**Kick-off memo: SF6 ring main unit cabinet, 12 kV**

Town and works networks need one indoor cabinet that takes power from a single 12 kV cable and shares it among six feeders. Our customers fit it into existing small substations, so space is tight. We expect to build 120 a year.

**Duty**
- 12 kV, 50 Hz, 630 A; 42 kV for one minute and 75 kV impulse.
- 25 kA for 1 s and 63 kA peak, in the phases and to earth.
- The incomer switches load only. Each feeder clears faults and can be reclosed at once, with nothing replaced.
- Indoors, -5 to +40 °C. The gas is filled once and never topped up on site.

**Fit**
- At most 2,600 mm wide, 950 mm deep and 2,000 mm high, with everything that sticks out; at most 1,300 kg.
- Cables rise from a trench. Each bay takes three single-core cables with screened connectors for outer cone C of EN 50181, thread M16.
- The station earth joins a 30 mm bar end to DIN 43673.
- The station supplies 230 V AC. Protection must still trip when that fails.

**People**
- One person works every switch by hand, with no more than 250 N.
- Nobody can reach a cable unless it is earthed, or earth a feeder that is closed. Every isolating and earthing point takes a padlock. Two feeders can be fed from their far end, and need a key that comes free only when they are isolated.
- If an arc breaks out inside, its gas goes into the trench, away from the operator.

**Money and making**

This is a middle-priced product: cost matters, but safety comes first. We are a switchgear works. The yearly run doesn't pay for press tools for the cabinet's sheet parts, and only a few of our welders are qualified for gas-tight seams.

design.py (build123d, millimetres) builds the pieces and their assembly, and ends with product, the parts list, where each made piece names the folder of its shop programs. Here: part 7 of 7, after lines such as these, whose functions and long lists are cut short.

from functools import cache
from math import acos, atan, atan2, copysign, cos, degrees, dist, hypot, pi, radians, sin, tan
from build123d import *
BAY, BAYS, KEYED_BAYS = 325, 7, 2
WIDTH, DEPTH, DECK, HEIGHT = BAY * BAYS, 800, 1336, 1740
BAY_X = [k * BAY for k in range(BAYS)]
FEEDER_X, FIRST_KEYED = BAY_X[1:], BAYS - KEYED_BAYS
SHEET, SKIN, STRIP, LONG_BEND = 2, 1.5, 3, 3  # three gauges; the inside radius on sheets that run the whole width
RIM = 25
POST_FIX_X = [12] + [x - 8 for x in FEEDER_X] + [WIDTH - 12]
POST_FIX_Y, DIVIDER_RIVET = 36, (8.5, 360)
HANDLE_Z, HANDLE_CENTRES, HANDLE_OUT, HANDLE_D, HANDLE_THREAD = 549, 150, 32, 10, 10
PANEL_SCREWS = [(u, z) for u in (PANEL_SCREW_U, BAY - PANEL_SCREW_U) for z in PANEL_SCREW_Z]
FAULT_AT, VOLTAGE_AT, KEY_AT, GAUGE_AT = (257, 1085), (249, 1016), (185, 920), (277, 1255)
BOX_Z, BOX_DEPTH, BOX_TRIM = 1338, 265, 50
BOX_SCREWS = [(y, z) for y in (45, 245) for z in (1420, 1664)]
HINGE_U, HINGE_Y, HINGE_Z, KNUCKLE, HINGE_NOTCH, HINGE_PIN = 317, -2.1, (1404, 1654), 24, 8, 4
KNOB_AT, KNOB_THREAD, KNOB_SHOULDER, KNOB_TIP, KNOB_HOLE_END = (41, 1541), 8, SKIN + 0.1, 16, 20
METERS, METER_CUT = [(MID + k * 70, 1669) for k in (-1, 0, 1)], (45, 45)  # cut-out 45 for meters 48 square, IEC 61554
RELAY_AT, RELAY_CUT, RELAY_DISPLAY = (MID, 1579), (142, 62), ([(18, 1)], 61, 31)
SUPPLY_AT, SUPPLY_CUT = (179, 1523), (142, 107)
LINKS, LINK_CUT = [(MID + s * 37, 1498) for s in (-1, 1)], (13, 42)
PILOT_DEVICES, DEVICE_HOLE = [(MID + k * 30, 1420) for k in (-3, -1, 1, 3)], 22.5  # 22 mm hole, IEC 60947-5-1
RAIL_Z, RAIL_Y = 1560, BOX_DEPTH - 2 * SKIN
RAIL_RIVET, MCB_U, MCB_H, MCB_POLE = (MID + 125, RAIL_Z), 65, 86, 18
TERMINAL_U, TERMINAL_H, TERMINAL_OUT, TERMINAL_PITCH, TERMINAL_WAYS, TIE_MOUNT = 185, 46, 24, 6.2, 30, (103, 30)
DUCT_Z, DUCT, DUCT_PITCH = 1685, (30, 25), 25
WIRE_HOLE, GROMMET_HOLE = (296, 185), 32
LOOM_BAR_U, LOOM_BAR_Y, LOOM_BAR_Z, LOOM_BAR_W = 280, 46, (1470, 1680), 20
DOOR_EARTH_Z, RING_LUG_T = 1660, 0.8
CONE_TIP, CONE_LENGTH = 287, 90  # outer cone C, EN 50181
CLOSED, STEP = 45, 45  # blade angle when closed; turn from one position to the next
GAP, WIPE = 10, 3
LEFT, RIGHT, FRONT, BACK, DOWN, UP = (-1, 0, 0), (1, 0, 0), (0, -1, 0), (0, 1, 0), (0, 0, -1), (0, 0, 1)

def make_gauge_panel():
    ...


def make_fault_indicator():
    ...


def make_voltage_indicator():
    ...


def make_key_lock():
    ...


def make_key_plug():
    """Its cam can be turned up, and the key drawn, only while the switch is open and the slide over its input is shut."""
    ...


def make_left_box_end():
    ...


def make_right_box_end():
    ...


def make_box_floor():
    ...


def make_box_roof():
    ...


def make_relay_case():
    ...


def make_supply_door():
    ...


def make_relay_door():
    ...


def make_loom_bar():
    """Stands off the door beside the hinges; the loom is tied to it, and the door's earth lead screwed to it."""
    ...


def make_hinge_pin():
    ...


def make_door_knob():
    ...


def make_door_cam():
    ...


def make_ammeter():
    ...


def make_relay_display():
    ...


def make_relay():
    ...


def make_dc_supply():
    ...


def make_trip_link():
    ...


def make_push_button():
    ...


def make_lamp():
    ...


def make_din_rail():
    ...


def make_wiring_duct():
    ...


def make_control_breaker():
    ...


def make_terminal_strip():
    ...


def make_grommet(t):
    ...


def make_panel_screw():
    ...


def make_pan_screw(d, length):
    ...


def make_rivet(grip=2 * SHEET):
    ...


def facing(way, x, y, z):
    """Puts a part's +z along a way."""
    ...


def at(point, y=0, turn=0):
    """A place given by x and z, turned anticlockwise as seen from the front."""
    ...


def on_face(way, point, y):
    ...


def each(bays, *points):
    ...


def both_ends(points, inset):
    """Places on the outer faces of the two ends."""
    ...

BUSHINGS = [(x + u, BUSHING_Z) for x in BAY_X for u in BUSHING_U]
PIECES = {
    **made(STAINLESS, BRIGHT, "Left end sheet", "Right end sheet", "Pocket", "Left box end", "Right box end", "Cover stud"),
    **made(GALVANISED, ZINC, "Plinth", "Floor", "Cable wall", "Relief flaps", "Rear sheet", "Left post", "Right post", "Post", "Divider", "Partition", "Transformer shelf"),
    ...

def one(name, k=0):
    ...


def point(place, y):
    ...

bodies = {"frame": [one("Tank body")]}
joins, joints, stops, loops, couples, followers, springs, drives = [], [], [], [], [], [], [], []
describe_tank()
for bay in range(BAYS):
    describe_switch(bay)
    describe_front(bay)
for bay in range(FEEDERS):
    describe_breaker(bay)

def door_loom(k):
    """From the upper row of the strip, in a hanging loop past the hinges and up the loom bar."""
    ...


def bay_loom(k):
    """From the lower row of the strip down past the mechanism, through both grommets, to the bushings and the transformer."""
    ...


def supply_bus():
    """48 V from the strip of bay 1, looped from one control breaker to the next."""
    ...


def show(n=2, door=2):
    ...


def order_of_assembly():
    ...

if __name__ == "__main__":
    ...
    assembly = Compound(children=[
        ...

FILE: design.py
        Pos(BAY_X[-1], 0, 0) * make_gauge_panel(),  # Gauge panel-1
        *[on_face(FRONT, p, 0) * make_panel_screw() for p in each(BAY_X, *PANEL_SCREWS)],  # Panel screw
        *[at(p) * make_voltage_indicator() for p in each(BAY_X, VOLTAGE_AT)],  # Voltage indicator
        *[at(p) * make_fault_indicator() for p in each(FEEDER_X, FAULT_AT)],  # Fault indicator
        *[at(p) * make_key_lock() for p in each(BAY_X[FIRST_KEYED:], KEY_AT)],  # Key lock
        *[at(p) * make_key_plug() for p in each(BAY_X[FIRST_KEYED:], KEY_AT)],  # Key plug

        Location() * make_left_box_end(),  # Left box end-1
        Pos(WIDTH, 0, 0) * make_right_box_end(),  # Right box end-1
        Location() * make_box_floor(),  # Box floor-1
        *[Pos(*p, BOX_Z) * make_grommet(SKIN) for p in each(BAY_X, WIRE_HOLE)],  # Box grommet
        Location() * make_box_roof(),  # Box roof-1
        *[Pos(x, 0, 0) * make_relay_case() for x in BAY_X],  # Relay case
        *[place * make_pan_screw(4.8, 13) for place in both_ends(BOX_SCREWS, -SHEET)],  # Box end screw
        *[Pos(x, POST_FIX_Y, BOX_Z + SKIN) * make_pan_screw(4.8, 13) for x in POST_FIX_X],  # Box floor screw
        Pos(0, RAIL_Y, RAIL_Z) * make_din_rail(),  # DIN rail-1
        Pos(0, RAIL_Y, DUCT_Z) * make_wiring_duct(),  # Wiring duct-1
        *[on_face(FRONT, p, RAIL_Y - 1) * make_rivet(1 + SKIN) for p in each(BAY_X[::2], RAIL_RIVET)],  # Rail rivet
        *[Pos(x + MCB_U, RAIL_Y, RAIL_Z) * make_control_breaker() for x in BAY_X],  # Control breaker
        *[Pos(x + TERMINAL_U, RAIL_Y, RAIL_Z) * make_terminal_strip() for x in BAY_X],  # Terminal strip
        Location() * make_supply_door(),  # Supply door-1
        *[Pos(x, 0, 0) * make_relay_door() for x in FEEDER_X],  # Relay door
        *[Pos(x + LOOM_BAR_U, 0, 0) * make_loom_bar() for x in BAY_X],  # Loom bar
        *[facing(BACK, x + LOOM_BAR_U, LOOM_BAR_Y + RING_LUG_T, DOOR_EARTH_Z) * make_pan_screw(5, 10) for x in BAY_X],  # Door earth screw
        *[Pos(x + HINGE_U, HINGE_Y, z) * make_hinge_pin() for x in BAY_X for z in HINGE_Z],  # Hinge pin
        *[at(p) * make_door_knob() for p in each(BAY_X, KNOB_AT)],  # Door knob
        *[at(p) * make_door_cam() for p in each(BAY_X, KNOB_AT)],  # Door cam
        *[at(p) * make_ammeter() for p in each(BAY_X, *METERS)],  # Ammeter
        at(SUPPLY_AT) * make_dc_supply(),  # DC supply-1
        *[at(p) * make_relay() for p in each(FEEDER_X, RELAY_AT)],  # Protection relay
        *[at(p) * make_relay_display() for p in each(FEEDER_X, RELAY_AT)],  # Relay display
        *[at(p) * make_trip_link() for p in each(FEEDER_X, *LINKS)],  # Trip link
        *[at(p) * make_push_button() for p in each(FEEDER_X, PILOT_DEVICES[0])],  # Red push button
        *[at(p) * make_push_button() for p in each(FEEDER_X, PILOT_DEVICES[1])],  # Green push button
        *[at(p) * make_lamp() for p in each(FEEDER_X, PILOT_DEVICES[2])],  # Green lamp
        *[at(p) * make_lamp() for p in each(FEEDER_X, PILOT_DEVICES[3])],  # Red lamp
    ])

    product = {
        "name": "Seven-bay SF6 ring main unit, 12 kV 630 A",
        "yearly": 120,
        "pieces": PIECES,
        "bodies": bodies, "joins": joins, "joints": joints, "stops": stops, "loops": loops, "couples": couples,
        "followers": followers, "springs": springs, "drives": drives,
        "tools": [{"on": one("Bushing stem"), "at": point(BUSHINGS[0], CONE_TIP), "payload_kg": 10}],  # a cable connector with its tail
        "fills": [{"in": one("Tank body"), "of": "SF6 gas", "litres": 850}],
        "harnesses": [supply_bus(), *map(bay_loom, range(BAYS)), *map(door_loom, range(BAYS))],
        "order": order_of_assembly(),
        "show": show(),
        "spec": {
            "size": [WIDTH + 2 * RIM, DEPTH + HANDLE_OUT, HEIGHT],
            "grams": 1100000,  # an estimate, with gas and without cables
            "volts": 12000, "amps": 630, "hz": 50, "ka": 25, "bil_kv": 75, "watts_lost": 350, "cooling": "GNAN", "ip": "IP40",
            "swap": {"pull": UP, "grip": one("Cover handle"), "release": "earth 1", "live": False, "tools": True},  # a cable cover, once its cable is earthed
            "work": [{"drive": "switch 1", "by": "arm", "out": "blades 1", "travel": STEP - 2, "newtons": 10000, "rated": 55000},
                     {"drive": "breaker 2", "by": "spring", "out": "contact 2A", "travel": GAP, "newtons": 140},
                     {"drive": "trip coil 2", "by": "motor", "out": "trip latch 2", "travel": 3, "newtons": 3000, "rated": 120}],
            "loads": [{"joint": "switch 1", "newton_metres": 55}, {"joint": "earth 1", "newton_metres": 55}, {"joint": "charging shaft 2", "newton_metres": 25},
                      {"in": one("Tank body"), "bar": 0.65}],
            "mates": [[one("Bushing"), "cone C"], [one("DIN rail"), "DIN rail"], [one("Control breaker"), "DIN foot"], [one("Earth bar"), "bar end 30"],
                      [one("Ammeter"), "meter 48"], [one("Red lamp"), "22 mm device"]],
        },
    }
